We want to add a foldable pocket selfie quadcopter to our toy range. It's for people who want a picture of themselves and friends on a walk or at the beach, flown from their phone. We expect to sell 100,000 a year. We're a toy maker with our own plastic moulding shop and a hand assembly line. The toolroom only builds moulds that open and shut in one direction, with no side slides, and we have no plastic welding on the line.

Folded, it has to go in a jacket pocket, so keep it within 150 x 75 x 30 mm, and under 90 g ready to fly. People should open and fold it by hand, and it has to stay open in flight. I want six minutes of hovering on a charge, and it should still climb when the battery is nearly flat. It carries nothing but its own camera. The user sets the camera by hand before take-off, anywhere from level to at least 70 degrees down. It also needs a light at each corner so it can be found at dusk. It'll be used in dry, calm weather.

It runs on one 3.7 V lithium cell, because that's what our USB charging leads fit, and the customer must be able to swap the cell without tools. It will get bumped and land badly, so a 10 N knock on any one arm mustn't break it. If a rotor jams in grass or on a finger, all four have to stop by themselves within a tenth of a second. One press of a button must also kill it, even if the software has hung.

**Design reasoning**

**What the brief asks of the airframe**

The hard limits are the 30 mm folded height, the 75 mm width and six minutes from one cell. I expect about 75 g and size the lift for 80 g, so each rotor carries 20 g in hover. The structural case I size for is 10 N at the front of a motor, 36 mm from the arm's pivot: 10 x 36 = 360 N mm.

Positions below are from the body's centre at belly level: x across, y toward the nose, z up.

**1. Store arms and blades beside the battery, under the lid**

Arm and propeller together are 18.4 mm deep. Stacked under a body whose circuit board tops out at 14.6 mm, they make 33 mm before any lid, which is over the limit. So the arms swing level into side pockets. The 20 mm wide cell sits in a waist 23.4 mm wide, which leaves about 21 mm each side within a 66 mm body.

Hinged blades would also stow, but they add eight blades and their pins to a hand line. One-piece 65 mm propellers fit if they lie lengthwise. Two of them share each side, so the arms fold to different angles, 101° and 92°. That puts their rotor axes 6.8 mm apart across the body. At equal angles the axes would lie in line, 18 mm apart, and the blades would collide. The blade tips end near y = 41.4, just short of ribs at y = 43 that close the pocket.

The price is a folding order. Front right and rear left go first, with the blades roughly along their arms.

**2. Gear the rotors down, with the motors lying in the arms**

A rotor needs about 1.3 mN m at 15,400 rpm in hover. A 7 x 16 mm coreless motor (3.7 V, 70,000 rpm, 0.52 ohm) gives about 0.5 mN m per ampere.

- Direct drive: 1.3 / 0.5 = 2.6 A, which is 3.5 W of heat in each winding. Four motors take about 22 W, so 90% of a 500 mAh cell (1.67 Wh) lasts 4.5 minutes. That fails.
- Geared 18:7, or 2.57: the motor turns at 39,600 rpm and draws 1.3 A at 2.7 V, with 0.9 W of heat.

A face gear turns the drive through 90°, so the motor lies flat and the arm is only 11 mm deep. Two windows over each motor and two outlets below it let the rotor's wash cool the can.

The pinion is PA6 and the crown gear acetal. The crown gear is pressed on a hardened 420 stainless shaft, which runs in two sintered bushes. Lift passes from the gear's hub through a nylon washer to the upper bush.

**3. Trap each pivot between chassis and lid**

Each arm turns on two 6 mm journals, one on the chassis below and one on the arm above. Their working lengths are about 9.5 mm apart in height, so the vertical knock puts 360 / 9.5 = 38 N on each. A collar and tie join the lower journal to a screw tower. A rib in the lid backs the upper socket.

A knock toward the open stop presses the lid's edge with about 360 / 5.9 = 61 N. A hidden rib ties that edge to the socket and bears on the chassis collar. A knock the other way simply folds the arm.

The upper journal is hollow and slotted. The arm's four wires run up through it and never cross the fold outside.

**4. Hold the arms open with a moulded finger**

A separate spring and ball would add eight small parts. Instead, a finger of the chassis drops into notches in the arm's hub. It is 12 mm long, tapers from 1.8 to 1.1 mm and bends 1.0 mm between notches. At constant thickness the root strain would be 1.5 x 1.8 x 1.0 / 12² = 1.9%, and the taper lowers it.

I estimate release at 1.3 N on the rotor, or about 55 mN m. The rotor's 1.3 mN m reaction is far below that. The finger rests on the notch's flank, so it keeps the open arm against its stop. In storage it is bent less.

**5. Camera, button and battery door**

- The camera sits in a barrel on two trunnions, with squeezed O-rings for friction. It tilts from level to 80° down. Its snout stays at least 0.2 mm above the belly all the way.
- The power button is a tongue of the lid, 0.3 mm above a switch. The switch turns on the main transistor, which the controller then holds on. A second press resets the controller, and that drops the transistor even if the software hangs.
- A shunt senses the current of a jammed motor, and the controller then cuts the current to all four.
- The battery cover hooks in at the rear and latches at the front for a fingernail.

**Making 100,000 a year without slides**

- Chassis, lid, battery cover, arm shells and camera holder: moulded ABS. Openings in the lid's walls run down to its edge, so the core forms them.
- Arms: a base and two caps meet at a level seam, so motor, gears and lamp drop in from above. Left and right arms need mirrored tools.
- Propellers: moulded PP, in two hands.
- Pinion, crown gear and light window: moulded PA6, acetal and PC.
- Rotor shaft: cut on a header, knurled, hardened, then ground.
- Flight board and four lamp boards: FR4. Foam pads are die cut.
- Bought: motors, bushes, washers, O-rings, lead sleeves, 16 thread-forming screws, connectors, switch, cell, and a Wi-Fi module with its camera.

**Assembly**

1. Press pinions on the motors, crown gears on the shafts, and bushes into bases and motor caps.
2. Lay shaft with its thrust washer, motor, light window and lamp board into each base. Fit and screw the motor cap, lay the leads into the root cap's slot, fit and screw that cap, and press in the lead sleeve.
3. Screw the flight board to the chassis, tape in the Wi-Fi board and lay in the camera.
4. Set the arms on their journals and plug in the leads.
5. Fit the lid with four screws from below, then press on the propellers.
6. Fit the cell, its plug and the cover.

For service, propellers pull off. Four screws free the lid, and then any arm unplugs and lifts out.

**Check against the brief**

- Folded size: met, 133 x 66.5 x 26.3 mm against 150 x 75 x 30. The width is taken over two blade tips, which reach a little past the body.
- Under 90 g: estimated at 75 g, to be weighed.
- Six minutes: 0.45 Ah / 4.4 A = 6.1 minutes at 80 g. To be tested, with almost no margin.
- Climb on a low battery: I estimate 98 g of thrust, 1.2 times 80 g, against 118 g on a full cell. To be tested. The climb will be lazy.
- Opens by hand and stays open: to be tested, including wear and creep of the fingers.
- Camera at least 70° down: met, 80°.
- 10 N knock: to be tested. I estimate at most 25 MPa in lid and chassis for a knock 36 mm from the pivot. At the pod's tip, 51 mm out, the moment is 1.4 times higher. That's about 36 MPa, near ABS's yield, and the arm shells aren't worked out. Both sums must be finished, and ribs that fall short thickened.
- Jam stop within 0.1 s: not met yet. The current should be off in 50 ms, but low-side switches can't brake the free rotors, which I estimate need nearly 0.2 s more just to lose half their speed. Braking transistors must be added, the current cut sooner if that isn't enough, and the stop tested.
- One-press kill with hung software: provided in the circuit, to be tested.
- Single 3.7 V cell, swapped without tools: met by latch and plug. Please confirm that your USB charging leads fit this 2.5 mm pitch plug.
- Light at each corner: a board and window are drawn in each arm root. Their LEDs aren't in the model yet, and must be chosen for dusk.
- Dry, calm weather: no seals needed. Beach sand can enter the pods' slits, so gear wear in sand is to be tested.
- Moulds without slides, no welding: met by open-edged walls and the arms' level seam; screws and latches join the shells.

The folding order is the main thing the user has to learn.

design.py (build123d, millimetres) builds the pieces and their assembly, and ends with product, the parts list, where each made piece names the folder of its shop programs. Its other words: bodies: what moves as one, the first standing still; joins: how the copies of a body hold; joints: a tree, each at 0 in the pose drawn; stops: copies that meet at the end of a range; couples: gears, screws, belts and cables; followers: pushed along until they touch; cables: drawn only; order: each copy with the way it comes from, and how far; show: about six seconds of the product at work; limbs: a latch, tab or flap that bends as part of its piece; yearly: how many are made in a year; spec: the ratings, loads, sizes and flows of such a product; turn: leaves its place by turning; drives: what moves each axis; tools: tool points with their payload; balances: it walks, flies, swims or balances. Part 1 of 2:

FILE: design.py
"""Folding pocket camera quadcopter: four geared, brushed rotors on arms that fold under the lid."""

import functools
import math

from build123d import *


DRAFT, RIB_DRAFT = 1, 0.5  # walls; ribs and bores
WALL, RIB, FRAME = 1.0, 0.9, 1.2  # shells; their ribs; floors and ribs of the pieces that carry load
PLAY = 0.1  # a side, between mouldings
LEAD_IN = 0.3

# Lid; the nose points to +y
BODY_L, BODY_W, END_R, CORNER_R = 133, 66, 43, 14  # outline at the belly's level
LEAN, SHOULDER_R, SKIRT_Z = 2.5, 2.5, 1.5
BAND_Z, FIELD_Z, PANEL_Z = 25.7, 26.3, 26.0  # crowns of outer band, raised field and centre panel
CROWN_R, DROOP = 155, 8.3  # radius across; fall from the middle to each end
FIELD_EDGE = [(0, 54), (10, 52.4), (18, 47.8), (23.3, 40), (25, 30), (25, 8), (25, -15), (25.6, -23.5), (28, -29), (32, -33), (38, -36.5)]
FIELD_SLOPE = 1.6  # width of the field's edge
PANEL_EDGE = [(0, 16.6), (7.4, 14.8), (11.3, 10.6), (12.4, 2), (12.3, -10), (12.7, -20), (15, -29.2), (19, -36.4), (24.4, -42.2), (30, -47), (38, -53)]
SKIRT_X = 25  # the skirts end here, and stop the open arms
STOP_CORE, STOP_CORE_D, STOP_CORE_Z = (23.8, 56.6), 1, 17.3  # cores the rib behind each stop
ARCH = [(14, 21, 60), (31, 20.7, 40), (46, 19.6, 1.5)]  # y, z and radius: side opening that a blade swings through as it lies along its arm
POCKET_RIB = [(32.4, 47.5), (27.4, 43.2), (19.5, 43.2), (15.5, 40.5)]  # closes the blade pocket round the pivot
BUTTON_Y, BUTTON_D, BUTTON_SLOT, NECK_W, NECK_L = -29.6, 10, 1.1, 3.7, 7.2
PLUNGER_D, PLUNGER_GAP, SWITCH_Y = 2.2, 0.3, BUTTON_Y - 3.3  # at the tongue's far end, where it is softest
LID_SCREW_X, LID_SCREW_Y, TOWER_Z, TOWER_D, TOWER_BORE = 12.5, 57, 13.5, 6.2, 3.9
BOSS_D, PILOT_D, CLEAR_D = 3.6, 1.35, 1.9  # for 1.7 screws

# Arm, from its pivot: u runs outward, v toward the nearer end of the body
PIVOT_X, PIVOT_Y = 24, 52
FOLD = {1: 101, -1: 92}  # right-hand arms fold first and deeper, so that the two propellers of a side lie lengthwise side by side
ROTOR_U, ROTOR_V = 43, 4
ARM_Z0, SEAM_Z, ARM_Z1, ARM_DRAFT = 1.2, 7.2, 12.2, 5
ARM_TOP_R, ARM_BOTTOM_R = 1.2, 2
SHOULDER_U, POD_END, POD_SIDE, POD_R = SKIRT_X - PIVOT_X, 51.4, -3, 4
ARM_PLAN = [(SHOULDER_U, -4.6, 0), (8, -4.9, 10), (21.5, -1.9, 40), (35, -1.8, 25), (41.5, POD_SIDE, 12), (POD_END, POD_SIDE, POD_R),
            (POD_END, 10.6, 7.5), (27, 9.9, 150), (SHOULDER_U, 6.6, 0)]  # corners and their radii, at the seam
CAP_U, CAP_GAP = 20.3, 0.2  # cross seam between the two caps
WINDOW_U, WINDOW_L, WINDOW_W, WINDOW_V = (23.7, 32.1), 4.2, 6.8, 4
SLITS, SLIT_W, SLIT_Z = [(37.7, -0.6), (40, -1.1), (45.9, -1.2)], 1, 5.3  # u, and v of the inner end
PRY_U, PRY_W, PRY_H = 28, 1.2, 0.5  # nick in the seam of the inner flank
OUTLET_L, OUTLET_W = 2.6, 5.2  # under each window, for the air that cools the motor
LENS_U, LENS_L, LENS_H = 9.4, 11, 6.2
EAR_L, EAR_H, EAR_T = 12.6, 2.6, 1.0  # the light window's ears
LAMP_L, LAMP_H, LAMP_DEEP, LAMP_PAD, LEAD_HOLE, BOARD_T = 11, 7, 2.2, 2, 0.5, 0.8  # lamp board behind it
HUB_R, JOURNAL_D, TOP_JOURNAL_H, CUP_Z = 5, 6, 3.3, ARM_Z1 - WALL - PLAY
EAR_R, EAR_Z = 4.2, 3  # the chassis's ear under the hub
HUB_Z0, JOURNAL_Z = EAR_Z + PLAY, SEAM_Z - FRAME  # ends of the lower journal's bore
LEAD_WAY, WIRE_BORE, LEAD_SLOT, LEAD_OUT, LEAD_ANGLE = 4.4, 2.6, 1.2, 3, 230  # the leads' way into the hub, through its slotted journal and out of the lid's socket
SLEEVE_BORE, SLEEVE_D, SLEEVE_L, SLEEVE_SEAT = 2, 4, 2.5, 3.8  # a slit sleeve grips them in the journal
NOSE_R, NOTCH_FLAT, NOTCH_FLOOR = 0.3, 0.4, 0.9  # detent: tip of the finger's vee; width and depth of the notches' floor
NOTCH, OPEN_FLANK, FOLDED_NOTCH, FOLDED_FLANK = 0.3, 58, 0.6, 30
PEGS, PEG_D, PEG_H = [(37.7, 8.3), (49, 5.6)], 1.2, 1.6  # they keep a rotor's two bushes in line
KEY_H = 1.2  # the root cap's boss reaches into the base's, and takes the shear of the seam
ROOT_SCREW, POD_SCREW, ROOT_TIE, POD_TIE = (13, -0.1), (48.3, 0.2), (12.8, -1.6), (49.2, -0.6)  # the ties join the bosses to the wall
ARM_BOSS_D, ARM_PILOT_D, ARM_CLEAR_D, ARM_HEAD_D, ARM_SEAT_Z = 2.9, 1.1, 1.5, 3, 2.8  # for 1.4 screws

# Rotor drive
MOTOR_D, MOTOR_L, MOTOR_SHAFT, MOTOR_OUT, MOTOR_NOSE, MOTOR_U = 7, 16, 0.8, 5, 2.5, 36  # 716 coreless motor; its front face
MOTOR_PLAY, CRADLE_U = 0.2, (21.4, 34.6)
MODULE, PINION_TEETH, CROWN_TEETH, PRESSURE = 0.4, 7, 18, 20
PINION_TIP, PINION_ROOT, PINION_TOOTH, PINION_L, PINION_U = 3.8, 2, 0.74, 2.8, 37.9  # profile shift 0.4
# Face gear: at each radius the tooth is the rack that rolls on the pinion there. Contact ratio 1.4 or more over the end float, backlash 0.1
CROWN_TOOTH = [(3.4, 0.5, 0.24, 0.75), (3.6, 0.87, 0.25, 0.85), (4, 1.23, 0.16, 0.85), (4.4, 1.46, 0.16, 0.78)]  # radius, thickness at root and at tip, height
CROWN_ROOT_Z, CROWN_HUB, CROWN_RIM = SEAM_Z - 2.05, 3.4, 4.5
BUSH_BORE, BUSH_D, BUSH_L, BUSH_Z = 1.5, 3, 2, (2.1, 9.3)  # sintered bush 1.5 x 3 x 2; lower and upper
WASHER_T, END_FLOAT, BUSH_BOSS, BUSH_PROUD = 0.3, 0.1, 5.2, 0.3
SHAFT_D, SHAFT_L, SHAFT_END, SHAFT_Z = 1.46, 16, 0.15, 2.4
KNURL_D, KNURL = 1.6, (2.1, 6.1)  # the crown gear's seat, left at the size of the wire
PRESS = 0.02  # interference of the pegs, and in the gears' hubs before the knurls' crests
CRUSH = 0.08  # across the flats that grip bushes and motor
PROP_CRUSH, PROP_RIB = 0.05, 0.25  # the propeller's three crush ribs: their interference and width; a pull of about 25 N frees them

# Propeller: one blade along +x, leading edge at +y
PROP_D, PROP_HUB, PROP_Z0, PROP_Z1 = 65, 4, 13, 19.6
BLADE_PLAN = [(0, 3.1, 0), (6, 3.1, 20), (PROP_D / 2, 2.7, 1.8), (PROP_D / 2, -2.6, 2), (6.8, -6.7, 0.8), (3.6, -3.3, 2), (0, -3.1, 0)]
BLADE_T, BLADE_EDGE, BLADE_CAMBER = 0.9, 0.6, 0.025  # thickness in the middle and at the edges
BLADE_ROWS = [(0, 3.7, -3.7, 17.9, 0), (4.2, 3.6, -7.2, 17.5, 21), (8.4, 3.6, -7.2, 17.3, 26), (12.6, 3.5, -6.5, 17.4, 26), (16.8, 3.4, -5.8, 17.6, 24),
              (21, 3.4, -5.1, 17.8, 22), (25.2, 3.3, -4.4, 17.9, 20), (29.4, 3.3, -3.8, 18, 19), (33.6, 3.2, -3.2, 18, 18),
              (37.8, 3.2, -3.2, 18, 18)]  # radius, front, back, height, pitch angle

# Chassis
FLOOR, SIDE_T = 1.1, 1.35  # floors and the bay's walls; foot of the walls that rise to the lid
WAIST_X, HOUSE_X, KEEL_X = 11.7, 16.1, 17.2  # half widths between the folded pods, blade tips and arm roots
WAIST_Y, FLARE_Y = 25, 28
FINGER_Y, FINGER_T, KNEE_T, FINGER_Z, FINGER_GAP, FINGER_END = 40, 1.8, 1.1, 10.5, 1.1, 1.2  # detent finger: its root, its taper to the knee, and its end beyond the pivot
PRELOAD = 0.7  # the finger is drawn free: so far into its notch, or 0.37 square to the flank, of which the play of journals and stop takes 0.16
BUTTRESS_L, RIM_Z, COLLAR_T, COLLAR_X, COLLAR_Z, TIE_T = 7, 4, 1.5, 22.6, 11, 2  # backs the finger; collar and tie carry the ear
BAY_X, BAY_Y0, BAY_Y1, BAY_Z = WAIST_X - FLOOR, FLOOR - FINGER_Y, 25, 10.8
BAY_PLAN = [(BAY_X, BAY_Y1), (BAY_X, -22), (KEEL_X - FLOOR, -28.5), (KEEL_X - FLOOR, BAY_Y0)]  # close round the cell, wide round its plug
DECK_Z = BAY_Z + WALL
CELL_T, CELL_W, CELL_L, CELL_Y, CELL_PAD, CELL_STOP_X = 8.5, 20, 42, -1, 2, 5  # pouch cell 852040
BOARD_Z, BOARD_X, BOARD_Y0, BOARD_Y1, BOSS_FOOT_Z = 13.8, 10, -39, 25.5, 8.1
BOARD_PLAN = [(BOARD_X, BOARD_Y1), (BOARD_X, BOARD_Y0)]
BOARD_HOLES = [(s * 6.3, CELL_Y + end * 23.3) for end in (1, -1) for s in (1, -1)]
TAB_X, TAB_W, TAB_L, FLANGE_Z = 10.5, 5, 2.6, 4.5
LATCH_W, LATCH_T, LATCH_GAP, LATCH_H, LATCH_Z, BARB, NAIL_L = 6, 1, 1.6, 9.2, 2.7, 0.7, 2.4  # U-spring; its barb's height and reach
VENT_L, VENT_W, BAY_VENT_Y, WIFI_VENT_Y = 16, 1.6, (-25.5, -28.5), (45.5, 48.5, 51.5)

# Sockets and sensors on the flight board; a socket's length, width, height and pitch, and its height with the plug
ARM_SOCKET, ARM_PLUG_H, ARM_LANDS_OFF = (7.3, 4.45, 4.7, 1.5), 6, 0.8  # Molex Pico-SPOX 87437, four poles; its lands lie off its middle; heights estimated
WIFI_SOCKET, WIFI_PLUG_H, WIFI_PINS_OFF = (6.75, 3.2, 4.2, 1.25), 5.5, 0.45  # Molex PicoBlade, four poles
POWER_SOCKET, POWER_PLUG_H = (6.4, 4, 7, 2.5), 13.5  # wire to wire, with 6.5 of plug to grip; sizes estimated
POLES, CONTACT_FIT = 4, 0.04
SOCKET_X, SOCKET_Y, WIFI_SOCKET_Y = 4.7, 16.3, 22  # middles of their lands and pins
POWER_AT, PIGTAIL_AT, PIGTAIL_HOLE, PIGTAIL_WINDOW = (-7, -34), (7.4, -32), 1.1, 7.4  # the socket as it lies in the bay; where its leads meet the board
SWITCH_L, SWITCH_W, SWITCH_BODY_H, SWITCH_H, SWITCH_TRAVEL = 4.2, 3.2, 1.8, 2.5, 0.2
BARO_AT, BARO_PAD, BARO_PAD_T, BARO_POST, BARO_GAP = (6.3, 5), 6, 4, 5.2, 3.9  # the pad is stuck to a post of the lid; its bare underside covers the sensor

# Camera
CAMERA_Y, CAMERA_Z, TILT = 58.5, 8.5, 80
BARREL_R, BARREL_W, BARREL_BACK, SNOUT_D, SNOUT_L = 6.5, 11.6, 3.8, 8, 7.3
TRUNNION_D, TRUNNION_L, ORING_CORD, ORING_GAP = 3, 2.7, 1, 0.85  # O-ring 3 x 1
HEAD_W, HEAD_L, OPTIC_D, OPTIC_L, APERTURE = 8, 4.5, 6, 4.5, 3.6  # 8 x 8 camera head
WIFI_W, WIFI_L, WIFI_Y, TAPE_T = 26, 18, 38, 1

# Corner: side in x, side in y, angle of the blades from x
CORNERS = {"front right": (1, 1, -1), "front left": (-1, 1, 156), "rear left": (-1, -1, 107.5), "rear right": (1, -1, 68)}
SIDES = [(sx, sy) for sx, sy, _ in CORNERS.values()]
STOW = {1: 4, -1: -7.5}  # folded, the blade over a right-hand or left-hand arm leans outward by this angle


def tan(degrees):
    return math.tan(math.radians(degrees))


def outline(corners, grow=0):
    """A polygon whose corners (x, y, radius) are rounded; grow moves all its sides outward."""
    area = sum(a[0] * b[1] - a[1] * b[0] for a, b in zip(corners, corners[1:] + corners[:1]))
    corners, moved = corners[::1 if area > 0 else -1], []
    for before, corner, after in zip(corners[-1:] + corners, corners, corners[1:] + corners[:1]):
        a, b = ((Vector(q[:2]) - Vector(p[:2])).normalized().cross(Vector(0, 0, 1)) for p, q in ((before, corner), (corner, after)))
        moved.append((Vector(corner[:2]) + (a + b) * (grow / (1 + a.dot(b))), corner[2] and corner[2] + grow * math.copysign(1, a.cross(b).Z)))
    with BuildSketch() as shape:
        Polygon(*[point for point, _ in moved], align=None)
        for point, radius in moved:
            if radius > 0:
                fillet(shape.vertices().sort_by_distance(point)[0], radius)
    return shape.face()


def both_sides(points):
    """The right half of a line, from the middle outward, with its mirror image before it."""
    return [(-p[0], *p[1:]) for p in reversed(points) if p[0]] + list(points)


def drafted(plan, z0, z1, draft=RIB_DRAFT, grow=0):
    """A prism on a face or on a list of corners, which has their size (and grow more all round) at z0, and narrows toward z1."""
    high = abs(z1 - z0)
    if draft < 0:
        return drafted(plan, z1, z0, -draft, grow - high * tan(draft))
    with BuildPart() as prism:
        with BuildSketch():
            add(outline(plan, grow) if isinstance(plan, list) else plan)
        extrude(amount=high, taper=draft)
    rises = prism.part.center().Z > 0
    return (prism.part if rises == (z1 > z0) else prism.part.mirror(Plane.XY)).moved(Location((0, 0, z0)))


def lofted(corners, z0, z1, draft=RIB_DRAFT, grow=0):
    """The same for an outline with inside corners."""
    with BuildPart() as prism:
        for z in (z0, z1):
            with BuildSketch(Plane.XY.offset(z)):
                add(outline(corners, grow - abs(z - z0) * tan(draft)))
        loft(ruled=True)
    return prism.part


def block(x0, x1, y0, y1, z0, z1, draft=RIB_DRAFT):
    """A rib or pocket that narrows from z0 toward z1."""
    return drafted([(x0, y0, 0), (x1, y0, 0), (x1, y1, 0), (x0, y1, 0)], z0, z1, draft)


def post(x, y, z0, z1, d, draft=RIB_DRAFT):
    """A boss or cored hole that is d across at z0 and narrows toward z1."""
    high, foot = abs(z1 - z0), Plane((x, y, z0), z_dir=(0, 0, z1 - z0))
    return Solid.make_cone(d / 2, d / 2 - high * tan(draft), high, foot) if draft else Solid.make_cylinder(d / 2, high, foot)


def mouth(x, y, z, inward, d, size=LEAD_IN):
    """The lead-in of a bore that is d across and runs up (1) or down (-1) from z."""
    return post(x, y, z - inward * 0.1, z + inward * (size + 0.1), d + 2 * size + 0.2, 45)


def rib(line, thick, z0, z1, draft=-RIB_DRAFT):
    """A rib along a line of points, thick at z0."""
    ways = [(Vector(b) - Vector(a)).normalized().cross(Vector(0, 0, 1)) for a, b in zip(line, line[1:])]
    across = [(a + b) * (thick / 2 / (1 + a.dot(b))) for a, b in zip(ways[:1] + ways, ways + ways[-1:])]
    left, right = ([(p[0] + s * n.X, p[1] + s * n.Y, 0) for p, n in zip(line, across)] for s in (1, -1))
    return lofted(left + right[::-1], z0, z1, draft)


def four(shape):
    """A feature of the front right corner, in all four corners."""
    left = shape.mirror(Plane.YZ)
    return [shape, left, shape.mirror(Plane.XZ), left.mirror(Plane.XZ)]


def handed(part, hand):
    return part if hand > 0 else part.mirror(Plane.XZ)


# ---------------------------------------------------------------- lid

def crown_z(x, y, top):
    return top - CROWN_R + math.sqrt((CROWN_R - DROOP * abs(2 * y / BODY_L) ** 3.5) ** 2 - x * x)


def body_plan(inset=0):
    with BuildSketch() as plan:
        Rectangle(BODY_W - 2 * inset, BODY_L - 2 * END_R)
        with GridLocations(0, BODY_L - 2 * END_R, 1, 2):
            Circle(END_R - inset)
        Rectangle(BODY_W - 2 * inset, 2 * BODY_L, mode=Mode.INTERSECT)
        fillet([v for v in plan.vertices() if abs(v.X) > BODY_W / 2 - inset - 0.01], CORNER_R - inset)
    return plan.face()


@functools.cache
def dome(top):
    """All that lies under the lid's crown."""
    axis_z, ends = top - CROWN_R, BODY_L / 2 + 4
    with BuildPart() as under:
        with BuildSketch(Plane.YZ):
            with BuildLine():
                ridge = Spline([(ends * k / 6, crown_z(0, ends * k / 6, top)) for k in range(-6, 7)])
                Polyline(ridge @ 1, (ends, -10), (-ends, -10), ridge @ 0)
            make_face()
        axis = Axis((0, 0, axis_z), (0, 1, 0))
        revolve(under.pending_faces.pop().rotate(axis, -20), axis, 40)
    return under.part


@functools.cache
def pillow(top, inset):
    """The body's outline with leaning walls under a crown, its shoulder rounded."""
    with BuildPart() as solid:
        add(drafted(body_plan(inset), 0, FIELD_Z + 2, LEAN))
        add(dome(top), mode=Mode.INTERSECT)
        fillet(solid.faces().sort_by(Axis.Z)[-1].edges(), SHOULDER_R - inset)
    return solid.part


def field(inset=0):
    """The raised field, with its sloping edge, from the nose back over the whole tail."""
    edge, step = Edge.make_spline([Vector(p) for p in both_sides(FIELD_EDGE)]), FIELD_Z - BAND_Z

    def ring(out, height):
        line = [edge @ (k / 48) + (edge % (k / 48)).cross(Vector(0, 0, -1)) * (out - inset) for k in range(49)]
        line = [Vector(p.X, p.Y, height(p.X, p.Y)) for p in line]
        back = [line[-1], *(Vector(p.X, -BODY_L, p.Z) for p in (line[-1], line[0])), line[0]]
        return Wire([Edge.make_spline(line, parameters=list(range(49))), *(Edge.make_line(a, b) for a, b in zip(back, back[1:]))])

    return Solid.make_loft([ring(FIELD_SLOPE + 0.5, lambda x, y: -2), ring(FIELD_SLOPE, lambda x, y: crown_z(x, y, BAND_Z - step / 2 - inset / 2)),
                            ring(-FIELD_SLOPE, lambda x, y: crown_z(x, y, FIELD_Z + step / 2 - inset / 2)), ring(-FIELD_SLOPE - 0.5, lambda x, y: 2 * FIELD_Z)], ruled=True)


def panel():
    """The shallow centre panel, which flares out over the tail."""
    with BuildPart() as prism:
        with BuildSketch(Plane.XY.offset(-1)):
            with BuildLine():
                edge = Spline(both_sides(PANEL_EDGE))
                Polyline(edge @ 1, ((edge @ 1).X, -BODY_L), ((edge @ 0).X, -BODY_L), edge @ 0)
            make_face()
        extrude(amount=2 * FIELD_Z, dir=(0, 0, 1))
    return prism.part


def lid_skin():
    with BuildPart() as skin:
        add(pillow(FIELD_Z, 0))
        add(field(), mode=Mode.INTERSECT)
        add(panel() - pillow(PANEL_Z, PLAY / 2), mode=Mode.SUBTRACT)
        add(pillow(BAND_Z, PLAY))
    return skin.part


def lid_room():
    with BuildPart() as room:
        add(pillow(PANEL_Z - WALL, WALL + PLAY / 2))
        add(field(2), mode=Mode.INTERSECT)
        add(pillow(BAND_Z - WALL, WALL + PLAY))
    return room.part


def lid_openings():
    """Where arms, folded blades and camera pass through the lid's wall; all open downward."""
    roof, side = ARM_Z1 + 3 * PLAY, SKIRT_X - SEAM_Z * tan(DRAFT)
    arms = block(side, BODY_W, -BODY_L, BODY_L, 0, roof, DRAFT)
    with BuildPart() as arch:
        with BuildSketch(Plane.YZ.offset(SKIRT_X + 2)):
            add(outline(both_sides([*ARCH, (ARCH[-1][0] + 0.3, roof - 1, 0)])))
        extrude(amount=BODY_W - SKIRT_X - 4, dir=(1, 0, 0))
    camera = block(-BARREL_W / 2 - 0.5, BARREL_W / 2 + 0.5, CAMERA_Y + 4, BODY_L, 0, CAMERA_Z + SNOUT_D / 2, DRAFT)
    hubs = four(post(PIVOT_X, PIVOT_Y, 0, roof, 2 * HUB_R + 0.6))
    return [arms, arms.mirror(Plane.YZ), arch.part, arch.part.mirror(Plane.YZ), camera, *hubs]


def button_slot():
    with BuildSketch() as slot:
        for more, mode in ((BUTTON_SLOT, Mode.ADD), (0, Mode.SUBTRACT)):
            with Locations((0, BUTTON_Y)):
                Circle(BUTTON_D / 2 + more, mode=mode)
                Rectangle(NECK_W + 2 * more, NECK_L + BUTTON_SLOT - more, align=(Align.CENTER, Align.MIN), mode=mode)
    return drafted(slot.face(), BAND_Z - 4, FIELD_Z, 0)


SADDLE_X = BARREL_W / 2 + ORING_GAP
BOARD_TOP = BOARD_Z + BOARD_T
SWITCH_TOP = BOARD_TOP + SWITCH_H


def stop_rib():
    """Backs the open stop: it ties the skirt's end to the pivot's socket, and bears on the end of the chassis's collar."""
    face, foot = COLLAR_X + PLAY, EAR_Z + 2 * PLAY
    with BuildPart() as part:
        add(block(face, SKIRT_X + WALL, PIVOT_Y + JOURNAL_D / 2 + WALL / 2, BODY_L / 2, foot, FIELD_Z, -RIB_DRAFT))
        chamfer(part.edges().group_by(Axis.Z)[0].sort_by(Axis.X)[0], LEAD_IN)
        add(lid_openings(), mode=Mode.SUBTRACT)
    return part.part


def lid_fittings():
    """Bosses, pivot sockets, ribs, the button's plunger and the post of the barometer's pad, which hang from the crown."""
    roof = ARM_Z1 + 2 * PLAY
    with BuildPart() as corner:
        add(post(PIVOT_X, PIVOT_Y, roof, FIELD_Z, JOURNAL_D + 2.8, -RIB_DRAFT))
        add(post(PIVOT_X, PIVOT_Y, roof, FIELD_Z, JOURNAL_D + 2 * PLAY, 0.5), mode=Mode.SUBTRACT)
        add(mouth(PIVOT_X, PIVOT_Y, roof, 1, JOURNAL_D + 2 * PLAY), mode=Mode.SUBTRACT)
        add(block(0, HUB_R + 1, -LEAD_OUT / 2, LEAD_OUT / 2, roof - 1, FIELD_Z).moved(Location((PIVOT_X, PIVOT_Y), LEAD_ANGLE)), mode=Mode.SUBTRACT)  # way out for the leads
        add(rib([(PIVOT_X - JOURNAL_D / 2 - 0.7, PIVOT_Y), (LID_SCREW_X + 1, LID_SCREW_Y - 0.6)], RIB, TOWER_Z + 1.1, FIELD_Z))  # backs the socket against the lift
        add(rib(POCKET_RIB, RIB, roof + 0.3, FIELD_Z))
        add(stop_rib())
        add(post(*STOP_CORE, roof, STOP_CORE_Z, STOP_CORE_D), mode=Mode.SUBTRACT)
        add(post(LID_SCREW_X, LID_SCREW_Y, TOWER_Z, FIELD_Z, BOSS_D, -RIB_DRAFT))
        add(post(LID_SCREW_X, LID_SCREW_Y, TOWER_Z, TOWER_Z + 5.4, PILOT_D), mode=Mode.SUBTRACT)
    keeper = block(SADDLE_X + 0.3, SADDLE_X + 0.3 + FRAME, CAMERA_Y - 1.2, CAMERA_Y + 1.2, CAMERA_Z + TRUNNION_D / 2 + 2 * PLAY, FIELD_Z, -RIB_DRAFT)
    with BuildPart() as fittings:
        add([*four(corner.part), keeper, keeper.mirror(Plane.YZ), post(0, SWITCH_Y, SWITCH_TOP + PLUNGER_GAP, FIELD_Z, PLUNGER_D, -RIB_DRAFT)])
        add(post(*BARO_AT, BOARD_TOP + BARO_GAP, FIELD_Z, BARO_POST, -RIB_DRAFT) - post(*BARO_AT, BOARD_TOP, FIELD_Z + 1, BARO_POST - 2 * RIB + 0.1))
        add(block(-WALL / 2, WALL / 2, SWITCH_Y, BUTTON_Y + 3, BAND_Z - 3.5, FIELD_Z, -RIB_DRAFT))  # stiffens the button
        add(lid_middle(), mode=Mode.INTERSECT)
    return fittings.part


def lid_middle():
    """Half way through the lid's wall."""
    return pillow(BAND_Z - WALL / 3, WALL / 2)


def make_lid():
    with BuildPart() as lid:
        add(lid_skin())
        Box(2 * BODY_W, 2 * BODY_L, 2 * SKIRT_Z, mode=Mode.SUBTRACT)
        add(lid_room(), mode=Mode.SUBTRACT)
        add(lid_openings(), mode=Mode.SUBTRACT)
        add(lid_fittings())
        add(button_slot(), mode=Mode.SUBTRACT)
    return lid.part


# ---------------------------------------------------------------- chassis

def house(end, z0, draft, grow=0):
    """What lies inside one face of the waisted walls that rise to the lid, and turn the folding blades lengthwise."""
    side = [(WAIST_X, WAIST_Y), (HOUSE_X, FLARE_Y), (HOUSE_X, end)]
    return lofted([(x, y, 0) for x, y in both_sides([(x, -y) for x, y in reversed(side)] + side)], z0, FIELD_Z, draft, grow)


def bay_plan():
    return [(x, y, 0) for x, y in both_sides(BAY_PLAN)]


def bay(grow=0):
    """The battery bay, open to the belly."""
    return lofted(bay_plan(), 0, BAY_Z + min(grow, WALL), grow=grow)


def flange_notches():
    """Where the cover's flanges take the place of the bay's walls."""
    notch = block(BAY_X - 2.5 * PLAY, WAIST_X + 2 * PLAY, BAY_PLAN[2][1], BAY_Y1, 0, FLANGE_Z + 2 * PLAY)
    return [notch, notch.mirror(Plane.YZ)]


def belly_pockets(grow=0):
    """Counterbores of the lid's screws, windows for the cover's tabs and the notch for a fingernail."""
    tab = block(TAB_X - TAB_W / 2 - 0.3, TAB_X + TAB_W / 2 + 0.3, BAY_Y0 - 1.5, BAY_Y0 + 1, 0, FLOOR + WALL + 0.3)
    nail = block(-LATCH_W / 2 - 1 - grow, LATCH_W / 2 + 1 + grow, BAY_Y1 - 1, BAY_Y1 + NAIL_L + grow, 0, LATCH_Z - FRAME + grow)
    return [*four(post(LID_SCREW_X, LID_SCREW_Y, 0, TOWER_Z - FRAME + grow, TOWER_BORE + 2 * grow)), tab, tab.mirror(Plane.YZ), nail]


def latch_notch():
    """Cored from above; its floor is the ledge for the cover's barb."""
    return block(-LATCH_W / 2 - 0.5, LATCH_W / 2 + 0.5, BAY_Y1 - 1.6, BAY_Y1 + 2, DECK_Z + 1, LATCH_Z)


SLOT_END, NOSE_X = PIVOT_Y + FINGER_END + 1, PIVOT_X - HUB_R + NOTCH + PRELOAD


def finger():
    """The detent finger: rooted in the side wall, tapered, and cranked to a vee, which presses on the notch's flank with 2.5 N. An open arm lets go at 1.3 N on its rotor."""
    outer, tip, slope = KEEL_X - PLAY, NOSE_X - NOSE_R + NOSE_R / math.cos(math.radians(OPEN_FLANK)), tan(OPEN_FLANK)
    inner, heel = outer - FINGER_T, tip - FINGER_END * slope
    plan = [(inner, FINGER_Y - 0.5, 0), (outer, FINGER_Y - 0.5, 0), (outer, PIVOT_Y - (tip - outer) / slope, 1), (tip, PIVOT_Y, NOSE_R),
            (heel, PIVOT_Y + FINGER_END, 0), (outer - KNEE_T, PIVOT_Y + FINGER_END - (heel - outer + KNEE_T + 0.2) / slope, 2)]
    with BuildPart() as spring:
        add(lofted(plan, 0, FINGER_Z, grow=SEAM_Z * tan(RIB_DRAFT)))
        add(post(PIVOT_X, PIVOT_Y, FINGER_Z + 0.1, FINGER_Z - 2, 2 * HUB_R - 0.4, 30), mode=Mode.SUBTRACT)  # lead-in for the hub
    return spring.part


def ear():
    """The arm's lower journal on its ear. A collar and a deep tie hang it on the screw tower, and a strap joins it to the keel."""
    with BuildSketch() as thin:
        Polygon((HOUSE_X - 0.5, FINGER_Y - 9), (PIVOT_X + 1, FINGER_Y - 1), (PIVOT_X + EAR_R - 0.2, PIVOT_Y - 1), (HOUSE_X - 0.5, PIVOT_Y), align=None)
    with BuildSketch() as thick:  # where the arm never sweeps
        Polygon((KEEL_X, PIVOT_Y), (PIVOT_X + 0.5, PIVOT_Y), (PIVOT_X + 0.5, BODY_L), (KEEL_X, BODY_L), align=None)
        add(body_plan(WALL + 4 * PLAY), mode=Mode.INTERSECT)
        with Locations((PIVOT_X, PIVOT_Y)):
            Circle(EAR_R)
    with BuildPart() as collar:
        add(post(PIVOT_X, PIVOT_Y, 0, COLLAR_Z, 2 * (HUB_R + 3 * PLAY + COLLAR_T)))
        add(rib([(LID_SCREW_X, LID_SCREW_Y - 0.8), (PIVOT_X - 2, SLOT_END + TIE_T / 2 + 0.3)], TIE_T, 0, COLLAR_Z, RIB_DRAFT))
        add(post(PIVOT_X, PIVOT_Y, -1, COLLAR_Z + 1, 2 * (HUB_R + 2 * PLAY), -RIB_DRAFT), mode=Mode.SUBTRACT)
        add(block(0, COLLAR_X, SLOT_END + PLAY, BODY_L, 0, COLLAR_Z + 1), mode=Mode.INTERSECT)
        add(drafted(body_plan(WALL + 3 * PLAY), 0, COLLAR_Z + 1, LEAN), mode=Mode.INTERSECT)
    with BuildPart() as corner:
        add([drafted(thin.face(), 0, FLOOR, 0), drafted(thick.face(), 0, EAR_Z, DRAFT)])
        add(post(PIVOT_X, PIVOT_Y, EAR_Z, JOURNAL_Z - PLAY, JOURNAL_D))
        chamfer(corner.edges().group_by(Axis.Z)[-1], LEAD_IN)
        add(post(PIVOT_X, PIVOT_Y, JOURNAL_Z, FLOOR + 0.3, JOURNAL_D - 2 * FRAME), mode=Mode.SUBTRACT)
        add(collar.part)
    return corner.part


def pod_stop(hand):
    """The pad on the waist that stops a folded pod."""
    centre = Vector(POD_END - POD_R, POD_SIDE + POD_R).rotate(Axis.Z, -FOLD[hand]) + Vector(PIVOT_X, PIVOT_Y)
    foot = FLANGE_Z + 2 * PLAY
    face = centre.X - POD_R + (SEAM_Z - foot) * tan(RIB_DRAFT)
    return handed(block(WAIST_X - WALL / 2, face, centre.Y - FRAME / 2 - PLAY, centre.Y + FRAME / 2 + PLAY, foot, SEAM_Z + 1.5), hand)


def make_chassis():
    inner = body_plan(WALL + 2 * PLAY)
    with BuildSketch() as floor:
        add(inner)
        Rectangle(2 * COLLAR_X, BODY_L, mode=Mode.INTERSECT)
        Rectangle(BODY_W, 2 * FINGER_Y - 2, mode=Mode.SUBTRACT)
        with Locations([(0, y) for y in WIFI_VENT_Y]):
            SlotOverall(VENT_L, VENT_W, mode=Mode.SUBTRACT)
    with BuildPart() as walls:
        add(house(FINGER_Y, 0, RIB_DRAFT))
        add(house(FINGER_Y + 3, FLOOR, -RIB_DRAFT, -SIDE_T), mode=Mode.SUBTRACT)
        add(dome(PANEL_Z - WALL - 2.5 * PLAY), mode=Mode.INTERSECT)
    with BuildPart() as rim:  # lies inside the lid's skirts
        add(drafted(inner, 0, RIM_Z, LEAN))
        add(drafted(body_plan(2 * WALL + 0.3), RIM_Z, 0), mode=Mode.SUBTRACT)
        add(block(-COLLAR_X + 1, COLLAR_X - 1, -BODY_L, BODY_L, 0, RIM_Z + 1), mode=Mode.INTERSECT)
        Box(BODY_W, 2 * SLOT_END, 3 * RIM_Z, mode=Mode.SUBTRACT)
    with BuildPart() as saddle:
        foot = SADDLE_X - CAMERA_Z * tan(RIB_DRAFT)
        add(block(foot, foot + 1.4, CAMERA_Y - 3.4, CAMERA_Y + 3.4, 0, CAMERA_Z + 3))
        with BuildSketch(Plane.YZ):
            with Locations((CAMERA_Y, CAMERA_Z + 5)):
                SlotCenterToCenter(10, TRUNNION_D + 2 * PLAY, rotation=90)
            with Locations((CAMERA_Y, CAMERA_Z + 3)):
                RegularPolygon(TRUNNION_D / 2 + 2 * PLAY + LEAD_IN, 4)  # lead-in
        extrude(amount=KEEL_X, mode=Mode.SUBTRACT)
    buttress = block(HOUSE_X - WALL, KEEL_X + PLAY, FINGER_Y - BUTTRESS_L, FINGER_Y, 0, COLLAR_Z)
    with BuildPart() as chassis:
        add([drafted(end, 0, FLOOR, 0) for end in floor.faces()])
        add(four(ear()))
        add([walls.part, bay(FLOOR), buttress, buttress.mirror(Plane.YZ)])
        add(block(-LATCH_W / 2 - 1 - FRAME, LATCH_W / 2 + 1 + FRAME, BAY_Y1, BAY_Y1 + NAIL_L + FRAME, 0, LATCH_Z))
        add(rim.part)
        add([saddle.part, saddle.part.mirror(Plane.YZ)])
        add(four(post(LID_SCREW_X, LID_SCREW_Y, 0, TOWER_Z + 0.8, TOWER_D)))
        add(four(post(LID_SCREW_X, LID_SCREW_Y, TOWER_Z + 1, TOWER_Z, BOSS_D + 3 * PLAY)), mode=Mode.SUBTRACT)  # cups that locate the lid's bosses
        add(four(mouth(LID_SCREW_X, LID_SCREW_Y, TOWER_Z + 0.8, -1, BOSS_D + 3 * PLAY)), mode=Mode.SUBTRACT)
        add(four(post(LID_SCREW_X, LID_SCREW_Y, TOWER_Z + 1, TOWER_Z - 2, CLEAR_D, 0)), mode=Mode.SUBTRACT)
        add(bay(), mode=Mode.SUBTRACT)
        add(belly_pockets(), mode=Mode.SUBTRACT)
        add(latch_notch(), mode=Mode.SUBTRACT)
        # the fingers stand free in slots of the floor
        x0, x1 = KEEL_X - FINGER_T - FINGER_GAP, PIVOT_X - JOURNAL_D / 2 - PLAY
        add(four(drafted([(x0, FINGER_Y, 0.5), (x1, FINGER_Y, 0.6), (x1, SLOT_END, 1.8), (x0, SLOT_END, 1.8)], 0, EAR_Z + 1, -RIB_DRAFT)), mode=Mode.SUBTRACT)
        add(four(finger()))
        # broad stops at both ends of the cell
        for end in (-1, 1):
            y = CELL_Y + end * (CELL_L + FRAME + 0.6) / 2
            stop = block(CELL_STOP_X, BAY_X + WALL, y - FRAME / 2, y + FRAME / 2, WALL + 3 * PLAY, BAY_Z + WALL / 2, -RIB_DRAFT) & bay(WALL / 2)
            add([stop, stop.mirror(Plane.YZ)])
        add(flange_notches(), mode=Mode.SUBTRACT)
        add([pod_stop(hand).rotate(Axis.Z, turn) for hand in FOLD for turn in (0, 180)])
        add([post(*at, BAY_Z + WALL / 2, z, BOSS_D) for at in BOARD_HOLES for z in (BOARD_Z, BOSS_FOOT_Z)])
        add([post(*at, BOARD_Z, BOSS_FOOT_Z - 0.5, PILOT_D) for at in BOARD_HOLES], mode=Mode.SUBTRACT)
        add(block(-FRAME / 2, FRAME / 2, SWITCH_Y - 2, SWITCH_Y + 2, BAY_Z + WALL / 2, BOARD_Z))  # backs the board under the switch
        x, y = PIGTAIL_AT[0] - 2, PIGTAIL_AT[1]  # window that the battery socket is passed through
        add(block(x - PIGTAIL_WINDOW / 2, x + PIGTAIL_WINDOW / 2, y - PIGTAIL_WINDOW / 2, y + PIGTAIL_WINDOW / 2, DECK_Z + 1, BAY_Z - 1), mode=Mode.SUBTRACT)
        # opening for the camera; its rear edge stops the snout
        stop = CAMERA_Y + SNOUT_L * math.cos(math.radians(TILT)) - (SNOUT_D / 2 - SNOUT_L * tan(RIB_DRAFT)) * math.sin(math.radians(TILT))
        add(block(-BARREL_W / 2 - 0.3, BARREL_W / 2 + 0.3, stop, BODY_L, -0.5, RIM_Z + 1, -RIB_DRAFT), mode=Mode.SUBTRACT)
    return chassis.part


LATCH_FACE = BAY_Y1 - 2 * PLAY


def latch_width():
    return block(-LATCH_W / 2, LATCH_W / 2, LATCH_FACE - 2 * LATCH_W, LATCH_FACE + LATCH_W, 0, BAY_Z)


def latch():
    """A U-spring with a square barb; a fingernail draws its free leg back."""
    front, back, lean, catch = LATCH_FACE, LATCH_FACE - 2 * LATCH_T - LATCH_GAP, 0.1, LATCH_Z + 0.05
    bend = LATCH_GAP / 2 - lean - 0.05
    with BuildPart() as spring:
        with BuildSketch(Plane.YZ):
            add(outline([(front, 0, 0), (front, catch, 0), (BAY_Y1 + BARB, catch, 0), (BAY_Y1 + BARB, catch + 0.5, 0), (front - lean / 2, catch + 2.6, 0),
                         (front - lean, LATCH_H, bend + LATCH_T), (back + lean, LATCH_H, bend + LATCH_T), (back, 0, 0), (back + LATCH_T, 0, 0),
                         (back + LATCH_T + lean, LATCH_H - LATCH_T, bend), (front - LATCH_T - lean, LATCH_H - LATCH_T, bend), (front - LATCH_T, 0, 0)]))
        extrude(amount=LATCH_W, both=True)
        add(latch_width(), mode=Mode.INTERSECT)
    return spring.part


def cover_fittings():
    """Two tabs at the rear, a flange along each flank of the cell that runs out toward them, and the latch at the front."""
    back = BAY_Y0 + 2 * PLAY
    with BuildPart() as flange:
        with BuildSketch(Plane.YZ):
            Polygon((back + 1, 0), (BAY_Y1, 0), (BAY_Y1, FLANGE_Z), (BAY_PLAN[1][1] - 2, FLANGE_Z), (back + 1, FLOOR + WALL / 2), align=None)
        extrude(amount=KEEL_X)
        add(block(BAY_X, WAIST_X, BAY_Y0, BAY_Y1 - 0.6, WALL / 2, FLANGE_Z + 1), mode=Mode.INTERSECT)
    with BuildPart() as fittings:
        for x in (-TAB_X, TAB_X):
            with BuildSketch(Plane.YZ.offset(x)):
                Polygon((back, WALL / 2), (back + 1.6, WALL / 2), (back + 1.2, FLOOR + WALL + 0.05), (back - TAB_L - 0.6, FLOOR + WALL + 0.05),
                        (back - TAB_L - 0.6, FLOOR + 0.35), (back - TAB_L, FLOOR + 0.05), (back, FLOOR + 0.05), align=None)
            extrude(amount=TAB_W / 2, both=True)
        add([flange.part, flange.part.mirror(Plane.YZ), latch()])
    return fittings.part


def make_battery_cover():
    with BuildPart() as cover:
        with BuildSketch():
            add(outline(bay_plan(), -2 * PLAY))
            with Locations((0, (BAY_Y0 + BAY_Y1) / 2)):
                RectangleRounded(2 * WAIST_X, BAY_Y1 - BAY_Y0 - 4 * PLAY, 0.3)
            with Locations([(0, y) for y in BAY_VENT_Y]):  # behind the cell, whose foil stays covered
                SlotOverall(VENT_L, VENT_W, mode=Mode.SUBTRACT)
            with Locations((0, LATCH_FACE)):
                Rectangle(LATCH_W + 2 * WALL, 2 * (LATCH_T + LATCH_GAP), mode=Mode.SUBTRACT)  # frees the latch
        extrude(amount=WALL)
        add(cover_fittings())
    return cover.part


# ---------------------------------------------------------------- arms

@functools.cache
def arm_half(side, inset=0):
    """The beam and pod above (1) or below (-1) the seam, or what lies inset inside them."""
    end, radius = (ARM_Z1 - inset, ARM_TOP_R) if side > 0 else (ARM_Z0 + inset, ARM_BOTTOM_R)
    with BuildPart() as half:
        add(drafted(ARM_PLAN, SEAM_Z, end, ARM_DRAFT, -inset))
        rim = half.faces().sort_by(Axis.Z)[-1 if side > 0 else 0].edges()
        fillet(rim.sort_by(Axis.X)[1:], max(radius - inset, 0.4))
    return half.part


def flank():
    """A frame on the arm's outer flank at the light window: x along the arm, y inward, z up."""
    (u0, v0, _), (u1, v1, _) = ARM_PLAN[-1], ARM_PLAN[-2]
    slope = (v1 - v0) / (u1 - u0)
    return Location((LENS_U, v0 + slope * (LENS_U - u0), SEAM_Z), (0, 0, 180 + math.degrees(math.atan(slope))))


def lens_opening():
    with BuildPart() as opening:
        with BuildSketch(Plane.XZ.offset(1)):
            Ellipse(LENS_L / 2 + PLAY, LENS_H / 2 + PLAY)
        extrude(amount=-1 - LAMP_DEEP + 0.2)
    return opening.part.moved(flank())


def motor_room(flats=True):
    """Room for the can, with four flats that it crushes as the screws draw base and cap together; they centre it and keep it from turning."""
    with BuildPart() as room:
        with BuildSketch(Plane.YZ.offset(MOTOR_U + PLAY)), Locations((ROTOR_V, SEAM_Z)):
            Circle(MOTOR_D / 2 + 1.5 * PLAY)
            if flats:
                RegularPolygon((MOTOR_D - CRUSH) / 2, 4, major_radius=False, mode=Mode.INTERSECT)
        extrude(amount=-MOTOR_L - MOTOR_PLAY - PLAY)
    return room.part


def bush_seat(z0, z1):
    """A bore with six flats that the bush crushes; its mouth is at z0. The gear's hub keeps both bushes on their shoulders."""
    with BuildPart() as seat:
        with BuildSketch(Plane.XY.offset(z0)), Locations((ROTOR_U, ROTOR_V)):
            RegularPolygon((BUSH_D - CRUSH) / 2, 6, major_radius=False)
            Circle(BUSH_D / 2 + PLAY / 2, mode=Mode.INTERSECT)
        extrude(amount=z1 - z0)
        add(mouth(ROTOR_U, ROTOR_V, z0, 1 if z1 > z0 else -1, BUSH_D - CRUSH))
    return seat.part


def cross_rib(u, z0, z1, thick=FRAME):
    """A rib across the arm, thick at its free edge z0."""
    return block(u - thick / 2, u + thick / 2, -HUB_R, 3 * HUB_R, z0, z1, -RIB_DRAFT)


REAR_STOP_U = MOTOR_U - MOTOR_L - MOTOR_PLAY - FRAME / 2


def ear_plan():
    """The step under the hub that lets the arm swing over the chassis's ear."""
    r = EAR_R + 0.4
    return [(-2 * r, -2 * r, 0), (r, -2 * r, 0), (r, r, r), (-2 * r, r, 0)]


def base_pockets(grow=0):
    """What is cored from below: the pivot's seat, the screws' counterbores and the air outlets, and the pod's slits."""
    seats = [post(*at, ARM_Z0 - 1, ARM_SEAT_Z + grow, ARM_HEAD_D + 2 * grow) for at in (ROOT_SCREW, POD_SCREW)]
    slits = [block(u - SLIT_W / 2, u + SLIT_W / 2, -HUB_R, v, ARM_Z0 - 1, SLIT_Z) for u, v in SLITS]
    outlets = [block(u - OUTLET_L / 2, u + OUTLET_L / 2, ROTOR_V - OUTLET_W / 2, ROTOR_V + OUTLET_W / 2, ARM_Z0 - 1, ARM_Z0 + FRAME + PLAY) for u in WINDOW_U]
    step = drafted(ear_plan(), HUB_Z0 + grow, ARM_Z0 - 1, -RIB_DRAFT, grow)
    return [step, post(0, 0, HUB_Z0 - 0.5, JOURNAL_Z + grow, JOURNAL_D + 2 * PLAY + 2 * grow), *seats, *slits, *outlets]


def pry_nick():
    return block(PRY_U - PRY_W / 2, PRY_U + PRY_W / 2, -HUB_R, 0, SEAM_Z + 1, SEAM_Z - PRY_H)


def notches(hand):
    """The hub's two detent notches, drafted both ways from the seam. The vee rests on one flank, clear of the floor, and so presses the arm on its stop."""
    cuts = []
    for deep, flank_angle, side, turn in ((NOTCH, OPEN_FLANK, -1, 0), (FOLDED_NOTCH, FOLDED_FLANK, 1, FOLD[hand])):
        centre, floor, out = deep - NOSE_R, NOTCH_FLOOR, -0.5  # depths in the hub; centre: of the vee's tip
        working = lambda depth: (centre - depth) / tan(flank_angle) + NOSE_R / math.sin(math.radians(flank_angle))
        back = working(floor) - NOTCH_FLAT
        corners = [(out, working(out)), (floor, working(floor)), (floor, back), (out, back - (floor - out) / tan(OPEN_FLANK))]
        cuts += [drafted([(depth - HUB_R, side * v, 0) for depth, v in corners], SEAM_Z, end, -DRAFT).rotate(Axis.Z, turn) for end in (ARM_Z0 - 1, ARM_Z1)]
    return cuts


def lead_way(wide, z0, z1):
    """From the arm into the hub."""
    return block(0, HUB_R + 1, -wide / 2, wide / 2, z0, z1)


def hub_cup():
    """The hub rises over the seam as a cup, which takes the foot of the root cap's journal."""
    floor = SEAM_Z - PLAY
    return [post(0, 0, floor, CUP_Z, JOURNAL_D + PLAY / 2, -RIB_DRAFT), mouth(0, 0, CUP_Z, -1, JOURNAL_D + PLAY), lead_way(LEAD_WAY, CUP_Z, floor)]


def hub_room():
    """Where the root cap's walls give way to the cup."""
    roof = ARM_Z1 - WALL
    return [post(0, 0, SEAM_Z, roof, 2 * (HUB_R + PLAY)), block(0, HUB_R - 1.4, -HUB_R - 1, 0, SEAM_Z, roof)]


def base_fittings():
    """Motor cradle, bush seat, screw bosses, the root's rib and the slots of the lamp board."""
    floor, lamp_z = ARM_Z0 + WALL / 2, -LAMP_H / 2 - PLAY
    with BuildPart() as slots:
        for s in (-1, 1):
            add(block(s * (LAMP_L / 2 - 1), s * (LAMP_L / 2 + FRAME + PLAY), LAMP_DEEP - PLAY, LAMP_DEEP + BOARD_T + FRAME + PLAY, 0, floor - SEAM_Z, -RIB_DRAFT))
        add(block(-LAMP_L / 2 - 2 * PLAY, LAMP_L / 2 + 2 * PLAY, LAMP_DEEP - 1, LAMP_DEEP + BOARD_T + 2 * PLAY, 1, lamp_z), mode=Mode.SUBTRACT)
    with BuildPart() as fittings:
        for u in CRADLE_U:
            add(cross_rib(u, SEAM_Z - 1, floor))
        add(motor_room(), mode=Mode.SUBTRACT)
        add(cross_rib(MOTOR_U + MOTOR_PLAY + FRAME / 2, SEAM_Z - MOTOR_NOSE / 2 - 0.8, floor))
        add(cross_rib(REAR_STOP_U, SEAM_Z - MOTOR_D / 2 + 0.9, floor))
        add(post(ROTOR_U, ROTOR_V, BUSH_Z[0] + BUSH_L - BUSH_PROUD, floor, BUSH_BOSS, -RIB_DRAFT))
        add([post(*at, top, floor, ARM_HEAD_D + 2 * WALL, -RIB_DRAFT) for at, top in ((ROOT_SCREW, SEAM_Z), (POD_SCREW, ARM_SEAT_Z + WALL))])
        add([post(*at, SEAM_Z, floor, ARM_CLEAR_D + PLAY + 2 * WALL, -RIB_DRAFT) for at in (POD_SCREW, POD_TIE, ROOT_TIE)])
        add(rib([(HUB_R - WALL, ROOT_SCREW[1]), ROOT_SCREW], FRAME, SEAM_Z - PLAY, floor))  # stands in for the wall that the light window takes
        add(drafted(ear_plan(), HUB_Z0 + FRAME - PLAY, floor, -RIB_DRAFT, FRAME))
        add(slots.part.moved(flank()))
        add(arm_half(-1, WALL / 2), mode=Mode.INTERSECT)
    return fittings.part


def pegs():
    """Two pegs on ribs, a light press fit in the motor cap."""
    floor, half = ARM_Z0 + WALL / 2, PEG_D / 2 + PLAY
    with BuildPart() as part:
        for (u, v), (du, dv) in zip(PEGS, ((0, 1), (1, 0))):  # each rib runs to the nearest wall
            add(rib([(u - half * du, v - half * dv), (u + HUB_R * du, v + HUB_R * dv)], 2 * half, SEAM_Z, floor) & arm_half(-1, WALL / 2))
            add(post(u, v, SEAM_Z, SEAM_Z + PEG_H, PEG_D, 0))
        chamfer(part.edges().group_by(Axis.Z)[-1], LEAD_IN / 2)
    return part.part


@functools.cache
def make_arm_base(hand=1):
    with BuildPart() as base:
        add(arm_half(-1))
        add(split(arm_half(-1, WALL), Plane.XY.offset(ARM_Z0 + FRAME), mode=Mode.PRIVATE), mode=Mode.SUBTRACT)
        add([post(0, 0, SEAM_Z, end, 2 * HUB_R) for end in (HUB_Z0, CUP_Z)])
        add(base_fittings())
        add(pegs())
        add([*base_pockets(), *hub_cup()], mode=Mode.SUBTRACT)
        add(post(*ROOT_SCREW, SEAM_Z, SEAM_Z - KEY_H, ARM_BOSS_D + PLAY, DRAFT), mode=Mode.SUBTRACT)
        add([lens_opening(), pry_nick()], mode=Mode.SUBTRACT)
        add([post(*at, SEAM_Z, ARM_Z0, ARM_CLEAR_D + PLAY) for at in (ROOT_SCREW, POD_SCREW)], mode=Mode.SUBTRACT)
        add([bush_seat(BUSH_Z[0] + BUSH_L - BUSH_PROUD, BUSH_Z[0]), mouth(0, 0, HUB_Z0, 1, JOURNAL_D + 2 * PLAY)], mode=Mode.SUBTRACT)
        add(notches(hand), mode=Mode.SUBTRACT)
    return handed(base.part, hand)


def make_arm_base_left():
    return make_arm_base(-1)


def cap_boss(at, tie, foot=SEAM_Z):
    posts = [post(*p, z, ARM_Z1 - WALL / 2, ARM_BOSS_D, -RIB_DRAFT) for p, z in ((at, foot), (tie, SEAM_Z))]
    return Part() + posts - post(*at, foot, ARM_Z1 - WALL + PLAY, ARM_PILOT_D)


def peg_boss(at):
    hole = [post(*at, SEAM_Z, ARM_Z1 - WALL - PLAY, PEG_D - PRESS, 0), mouth(*at, SEAM_Z, 1, PEG_D, LEAD_IN / 2)]
    return (post(*at, SEAM_Z, ARM_Z1 - WALL / 2, ARM_BOSS_D + PLAY, -RIB_DRAFT) & arm_half(1, WALL / 2)) - hole


def lead_slot():
    """Through the journal, so that a finished harness is laid in from the side."""
    return block(0, HUB_R + 1, -LEAD_SLOT / 2, LEAD_SLOT / 2, SEAM_Z - 1, ARM_Z1 + TOP_JOURNAL_H + 1, -RIB_DRAFT).rotate(Axis.Z, LEAD_ANGLE)

@functools.cache
def make_root_cap(hand=1):
    roof, top = ARM_Z1 - WALL, ARM_Z1 + TOP_JOURNAL_H
    with BuildPart() as cap:
        add(arm_half(1))
        add(arm_half(1, WALL), mode=Mode.SUBTRACT)
        # the shoulder is set back and thickened, so that only the base meets the open stop
        add(block(0, SHOULDER_U + 2 * PLAY, 0, 2 * HUB_R, SEAM_Z, roof, -DRAFT), mode=Mode.SUBTRACT)
        add(block(SHOULDER_U + 0.8 * WALL, SHOULDER_U + 1.8 * WALL, HUB_R - WALL, HUB_R + 0.9, SEAM_Z, roof + PLAY, -RIB_DRAFT))
        add(hub_room(), mode=Mode.SUBTRACT)
        add(post(0, 0, roof, ARM_Z1, 2 * HUB_R - 3 * PLAY))
        add([post(0, 0, ARM_Z1, top, JOURNAL_D), post(0, 0, roof, SEAM_Z, JOURNAL_D)])  # hollow journal and its foot
        chamfer(cap.edges().group_by(Axis.Z)[-1], LEAD_IN)
        add([lead_way(WIRE_BORE + 4 * PLAY, SEAM_Z, roof), block(WIRE_BORE / 2 + 3 * PLAY, HUB_R - WALL, 0, JOURNAL_D / 2, SEAM_Z, roof)], mode=Mode.SUBTRACT)
        add([post(0, 0, SEAM_Z, top, WIRE_BORE, 0), post(0, 0, top, ARM_Z1, SLEEVE_SEAT), mouth(0, 0, top, -1, SLEEVE_SEAT)], mode=Mode.SUBTRACT)
        add(lead_slot(), mode=Mode.SUBTRACT)
        add(block(CAP_U - CAP_GAP / 2, 2 * POD_END, -POD_END, POD_END, ARM_Z1 + 1, SEAM_Z - 1, DRAFT), mode=Mode.SUBTRACT)
        add(lens_opening(), mode=Mode.SUBTRACT)
        add(rib([(WIRE_BORE / 2, ROOT_TIE[1]), (ROOT_TIE[0] - WALL, ROOT_TIE[1])], WALL, SEAM_Z, roof + WALL / 2))  # ties the journal to the screw
        add(cap_boss(ROOT_SCREW, ROOT_TIE, SEAM_Z - KEY_H))
        keeper = block(-2, 2, LAMP_DEEP, LAMP_DEEP + RIB, LAMP_H / 2 + 2 * PLAY, ARM_Z1 - SEAM_Z - WALL / 2, -RIB_DRAFT)  # holds the lamp board down
        add(keeper.moved(flank()))
    return handed(cap.part, hand)


def make_root_cap_left():
    return make_root_cap(-1)


def cap_windows():
    return [block(u - WINDOW_L / 2, u + WINDOW_L / 2, WINDOW_V - WINDOW_W / 2, WINDOW_V + WINDOW_W / 2, ARM_Z1 + 0.5, ARM_Z1 - WALL - 0.3) for u in WINDOW_U]


def cap_fittings():
    """Ribs that clamp the motor and lead the air from the windows round it, the upper bush's seat and the bosses."""
    roof = ARM_Z1 - WALL / 2
    with BuildPart() as fittings:
        for u in WINDOW_U:
            for s in (-1, 1):
                add(cross_rib(u + s * (WINDOW_L + WALL + 0.1) / 2, SEAM_Z + 0.5, roof, WALL))
        add(motor_room(), mode=Mode.SUBTRACT)
        add(post(ROTOR_U, ROTOR_V, BUSH_Z[1] + PLAY, roof, BUSH_BOSS, -RIB_DRAFT))
        add(cap_boss(POD_SCREW, POD_TIE))
        add(arm_half(1, WALL / 2), mode=Mode.INTERSECT)
        add([peg_boss(at) for at in PEGS])
    with BuildPart() as lap:  # reaches under the root cap, and is the motor's rear stop
        add(block(CAP_U - 1.5, WINDOW_U[0] - WINDOW_L / 2 - 0.5, ROTOR_V - 3.2, ROTOR_V + 2.6, ARM_Z1 - WALL - 0.02, SEAM_Z + 2.6))
        add(motor_room(flats=False), mode=Mode.SUBTRACT)
    return [fittings.part, lap.part]


@functools.cache
def make_motor_cap(hand=1):
    with BuildPart() as cap:
        add(arm_half(1))
        add(post(ROTOR_U, ROTOR_V, ARM_Z1, ARM_Z1 + 0.3, PROP_HUB + 0.6, 20))
        add(arm_half(1, WALL), mode=Mode.SUBTRACT)
        add(block(-POD_END, CAP_U + CAP_GAP / 2, -POD_END, POD_END, ARM_Z1 + 1, SEAM_Z - 1, DRAFT), mode=Mode.SUBTRACT)
        add(cap_windows(), mode=Mode.SUBTRACT)
        add(cap_fittings())
        add(bush_seat(BUSH_Z[1] + PLAY, BUSH_Z[1] + BUSH_L), mode=Mode.SUBTRACT)
        add(post(ROTOR_U, ROTOR_V, SEAM_Z, PROP_Z0, BUSH_BORE + 0.4, 0), mode=Mode.SUBTRACT)
    return handed(cap.part, hand)


def make_motor_cap_left():
    return make_motor_cap(-1)


EAR_Y = LAMP_DEEP - PLAY - EAR_T


def make_light_window():
    with BuildPart() as window:
        with BuildSketch(Plane.XZ):
            Ellipse(LENS_L / 2, LENS_H / 2)
        extrude(amount=-EAR_Y - 0.15)
        with BuildSketch(Plane.XZ.offset(-EAR_Y - 0.05)):  # ears behind the arm's wall
            Rectangle(EAR_L, EAR_H)
            Rectangle(LENS_L - 3.4, EAR_H, mode=Mode.SUBTRACT)
        extrude(amount=0.1 - EAR_T)
    return window.part


def make_lamp_board():
    with BuildPart() as board:
        with BuildSketch():
            Rectangle(LAMP_L, LAMP_H)
            with GridLocations(0, 2 * LAMP_PAD, 1, 2):
                Circle(LEAD_HOLE / 2, mode=Mode.SUBTRACT)
        extrude(amount=BOARD_T)
    return board.part


# ---------------------------------------------------------------- rotor drive

def blade_line(front, back, height, pitch):
    """Front, middle and back point of a blade section's mean line, as (y, z)."""
    z = lambda y: height + y * tan(pitch)
    middle = (front + back) / 2
    return (front, z(front)), (middle, z(middle) + BLADE_CAMBER * (front - back) * (pitch > 0)), (back, z(back))


@functools.cache
def make_propeller(hand=1):
    """Turns anticlockwise, seen from above."""
    with BuildPart() as blade:
        for radius, *row in BLADE_ROWS:
            with BuildSketch(Plane.YZ.offset(radius)):
                with BuildLine():
                    upper, lower = (ThreePointArc([(y, z + s * t / 2) for (y, z), t in zip(blade_line(*row), (BLADE_EDGE, BLADE_T, BLADE_EDGE))]) for s in (1, -1))
                    Line(upper @ 0, lower @ 0)
                    Line(upper @ 1, lower @ 1)
                make_face()
        loft()
        add(drafted([(x or -1, y, r) for x, y, r in BLADE_PLAN], PROP_Z0, PROP_Z1 + 1, 0), mode=Mode.INTERSECT)
    with BuildPart() as propeller:
        add([blade.part, blade.part.rotate(Axis.Z, 180)])
        with BuildSketch(Plane.XZ):
            r, waist = PROP_HUB / 2, BLADE_ROWS[0][3]
            add(outline([(0, PROP_Z0, 0), (r - 0.1, PROP_Z0, 0.3), (r, waist, 0), (r - 0.25, PROP_Z1, 1), (0, PROP_Z1, 0)]))
        revolve(axis=Axis.Z)
        add(propeller_bore(), mode=Mode.SUBTRACT)
    return handed(propeller.part, hand)


def propeller_bore():
    """Clear of the shaft but for three ribs, which grip it."""
    with BuildPart() as bore:
        with BuildSketch(Plane.XY.offset(PROP_Z0)):
            Circle((SHAFT_D + PROP_CRUSH) / 2)
            with PolarLocations(SHAFT_D / 2, 3):
                Rectangle(PROP_RIB, PROP_RIB, mode=Mode.SUBTRACT)
            Circle((SHAFT_D - PROP_CRUSH) / 2)
        extrude(amount=SHAFT_Z + SHAFT_L - PROP_Z0)
        add(mouth(0, 0, PROP_Z0, 1, SHAFT_D - PROP_CRUSH))
    return bore.part


def make_propeller_left():
    return make_propeller(-1)


def make_pinion():
    pitch_r = MODULE * PINION_TEETH / 2
    base_r = pitch_r * math.cos(math.radians(PRESSURE))
    involute = lambda r: math.sqrt(max((r / base_r) ** 2 - 1, 0)) - math.acos(min(base_r / r, 1))
    half = lambda r: PINION_TOOTH / (2 * pitch_r) + involute(pitch_r) - involute(r)
    at = lambda r, s: (r * math.cos(half(r)), s * r * math.sin(half(r)))
    with BuildSketch() as tooth:
        with BuildLine():
            flanks = [ThreePointArc([at(r, s) for r in (base_r, (base_r + PINION_TIP / 2) / 2, PINION_TIP / 2)]) for s in (1, -1)]
            Line(flanks[0] @ 1, flanks[1] @ 1)
            Polyline(flanks[0] @ 0, at(PINION_ROOT / 2 - 0.1, 1), at(PINION_ROOT / 2 - 0.1, -1), flanks[1] @ 0)
        make_face()
    with BuildPart() as pinion:
        with BuildSketch():
            Circle(PINION_ROOT / 2)
            with PolarLocations(0, PINION_TEETH):
                add(tooth.sketch)
            Circle((MOTOR_SHAFT - PRESS) / 2, mode=Mode.SUBTRACT)
        extrude(amount=PINION_L)
        add(mouth(0, 0, 0, 1, MOTOR_SHAFT - PRESS, LEAD_IN / 2), mode=Mode.SUBTRACT)
    return pinion.part


CROWN_Z = (BUSH_Z[0] + BUSH_L + END_FLOAT / 2, BUSH_Z[1] - WASHER_T - END_FLOAT / 2)  # ends of the crown gear's hub


def make_crown_gear():
    with BuildPart() as tooth:
        for radius, root, tip, high in CROWN_TOOTH:
            with BuildSketch(Plane.YZ.offset(radius)):
                top = CROWN_ROOT_Z + high
                Polygon((-root / 2, CROWN_ROOT_Z), (root / 2, CROWN_ROOT_Z), (tip / 2, top), (-tip / 2, top), align=None)
        loft(ruled=True)
    with BuildPart() as gear:
        with BuildSketch(Plane.XZ):
            bore, hub, rim = (KNURL_D - PRESS) / 2, CROWN_HUB / 2, CROWN_RIM
            Polygon((bore, CROWN_Z[0]), (rim, CROWN_Z[0]), (rim, CROWN_ROOT_Z), (hub, CROWN_ROOT_Z),
                    (hub - 0.1, CROWN_Z[1]), (bore + 0.2, CROWN_Z[1]), (bore, CROWN_Z[1] - 0.3), align=None)
        revolve(axis=Axis.Z)
        with PolarLocations(0, CROWN_TEETH, 180 / CROWN_TEETH):
            add(tooth.part)
    return gear.part
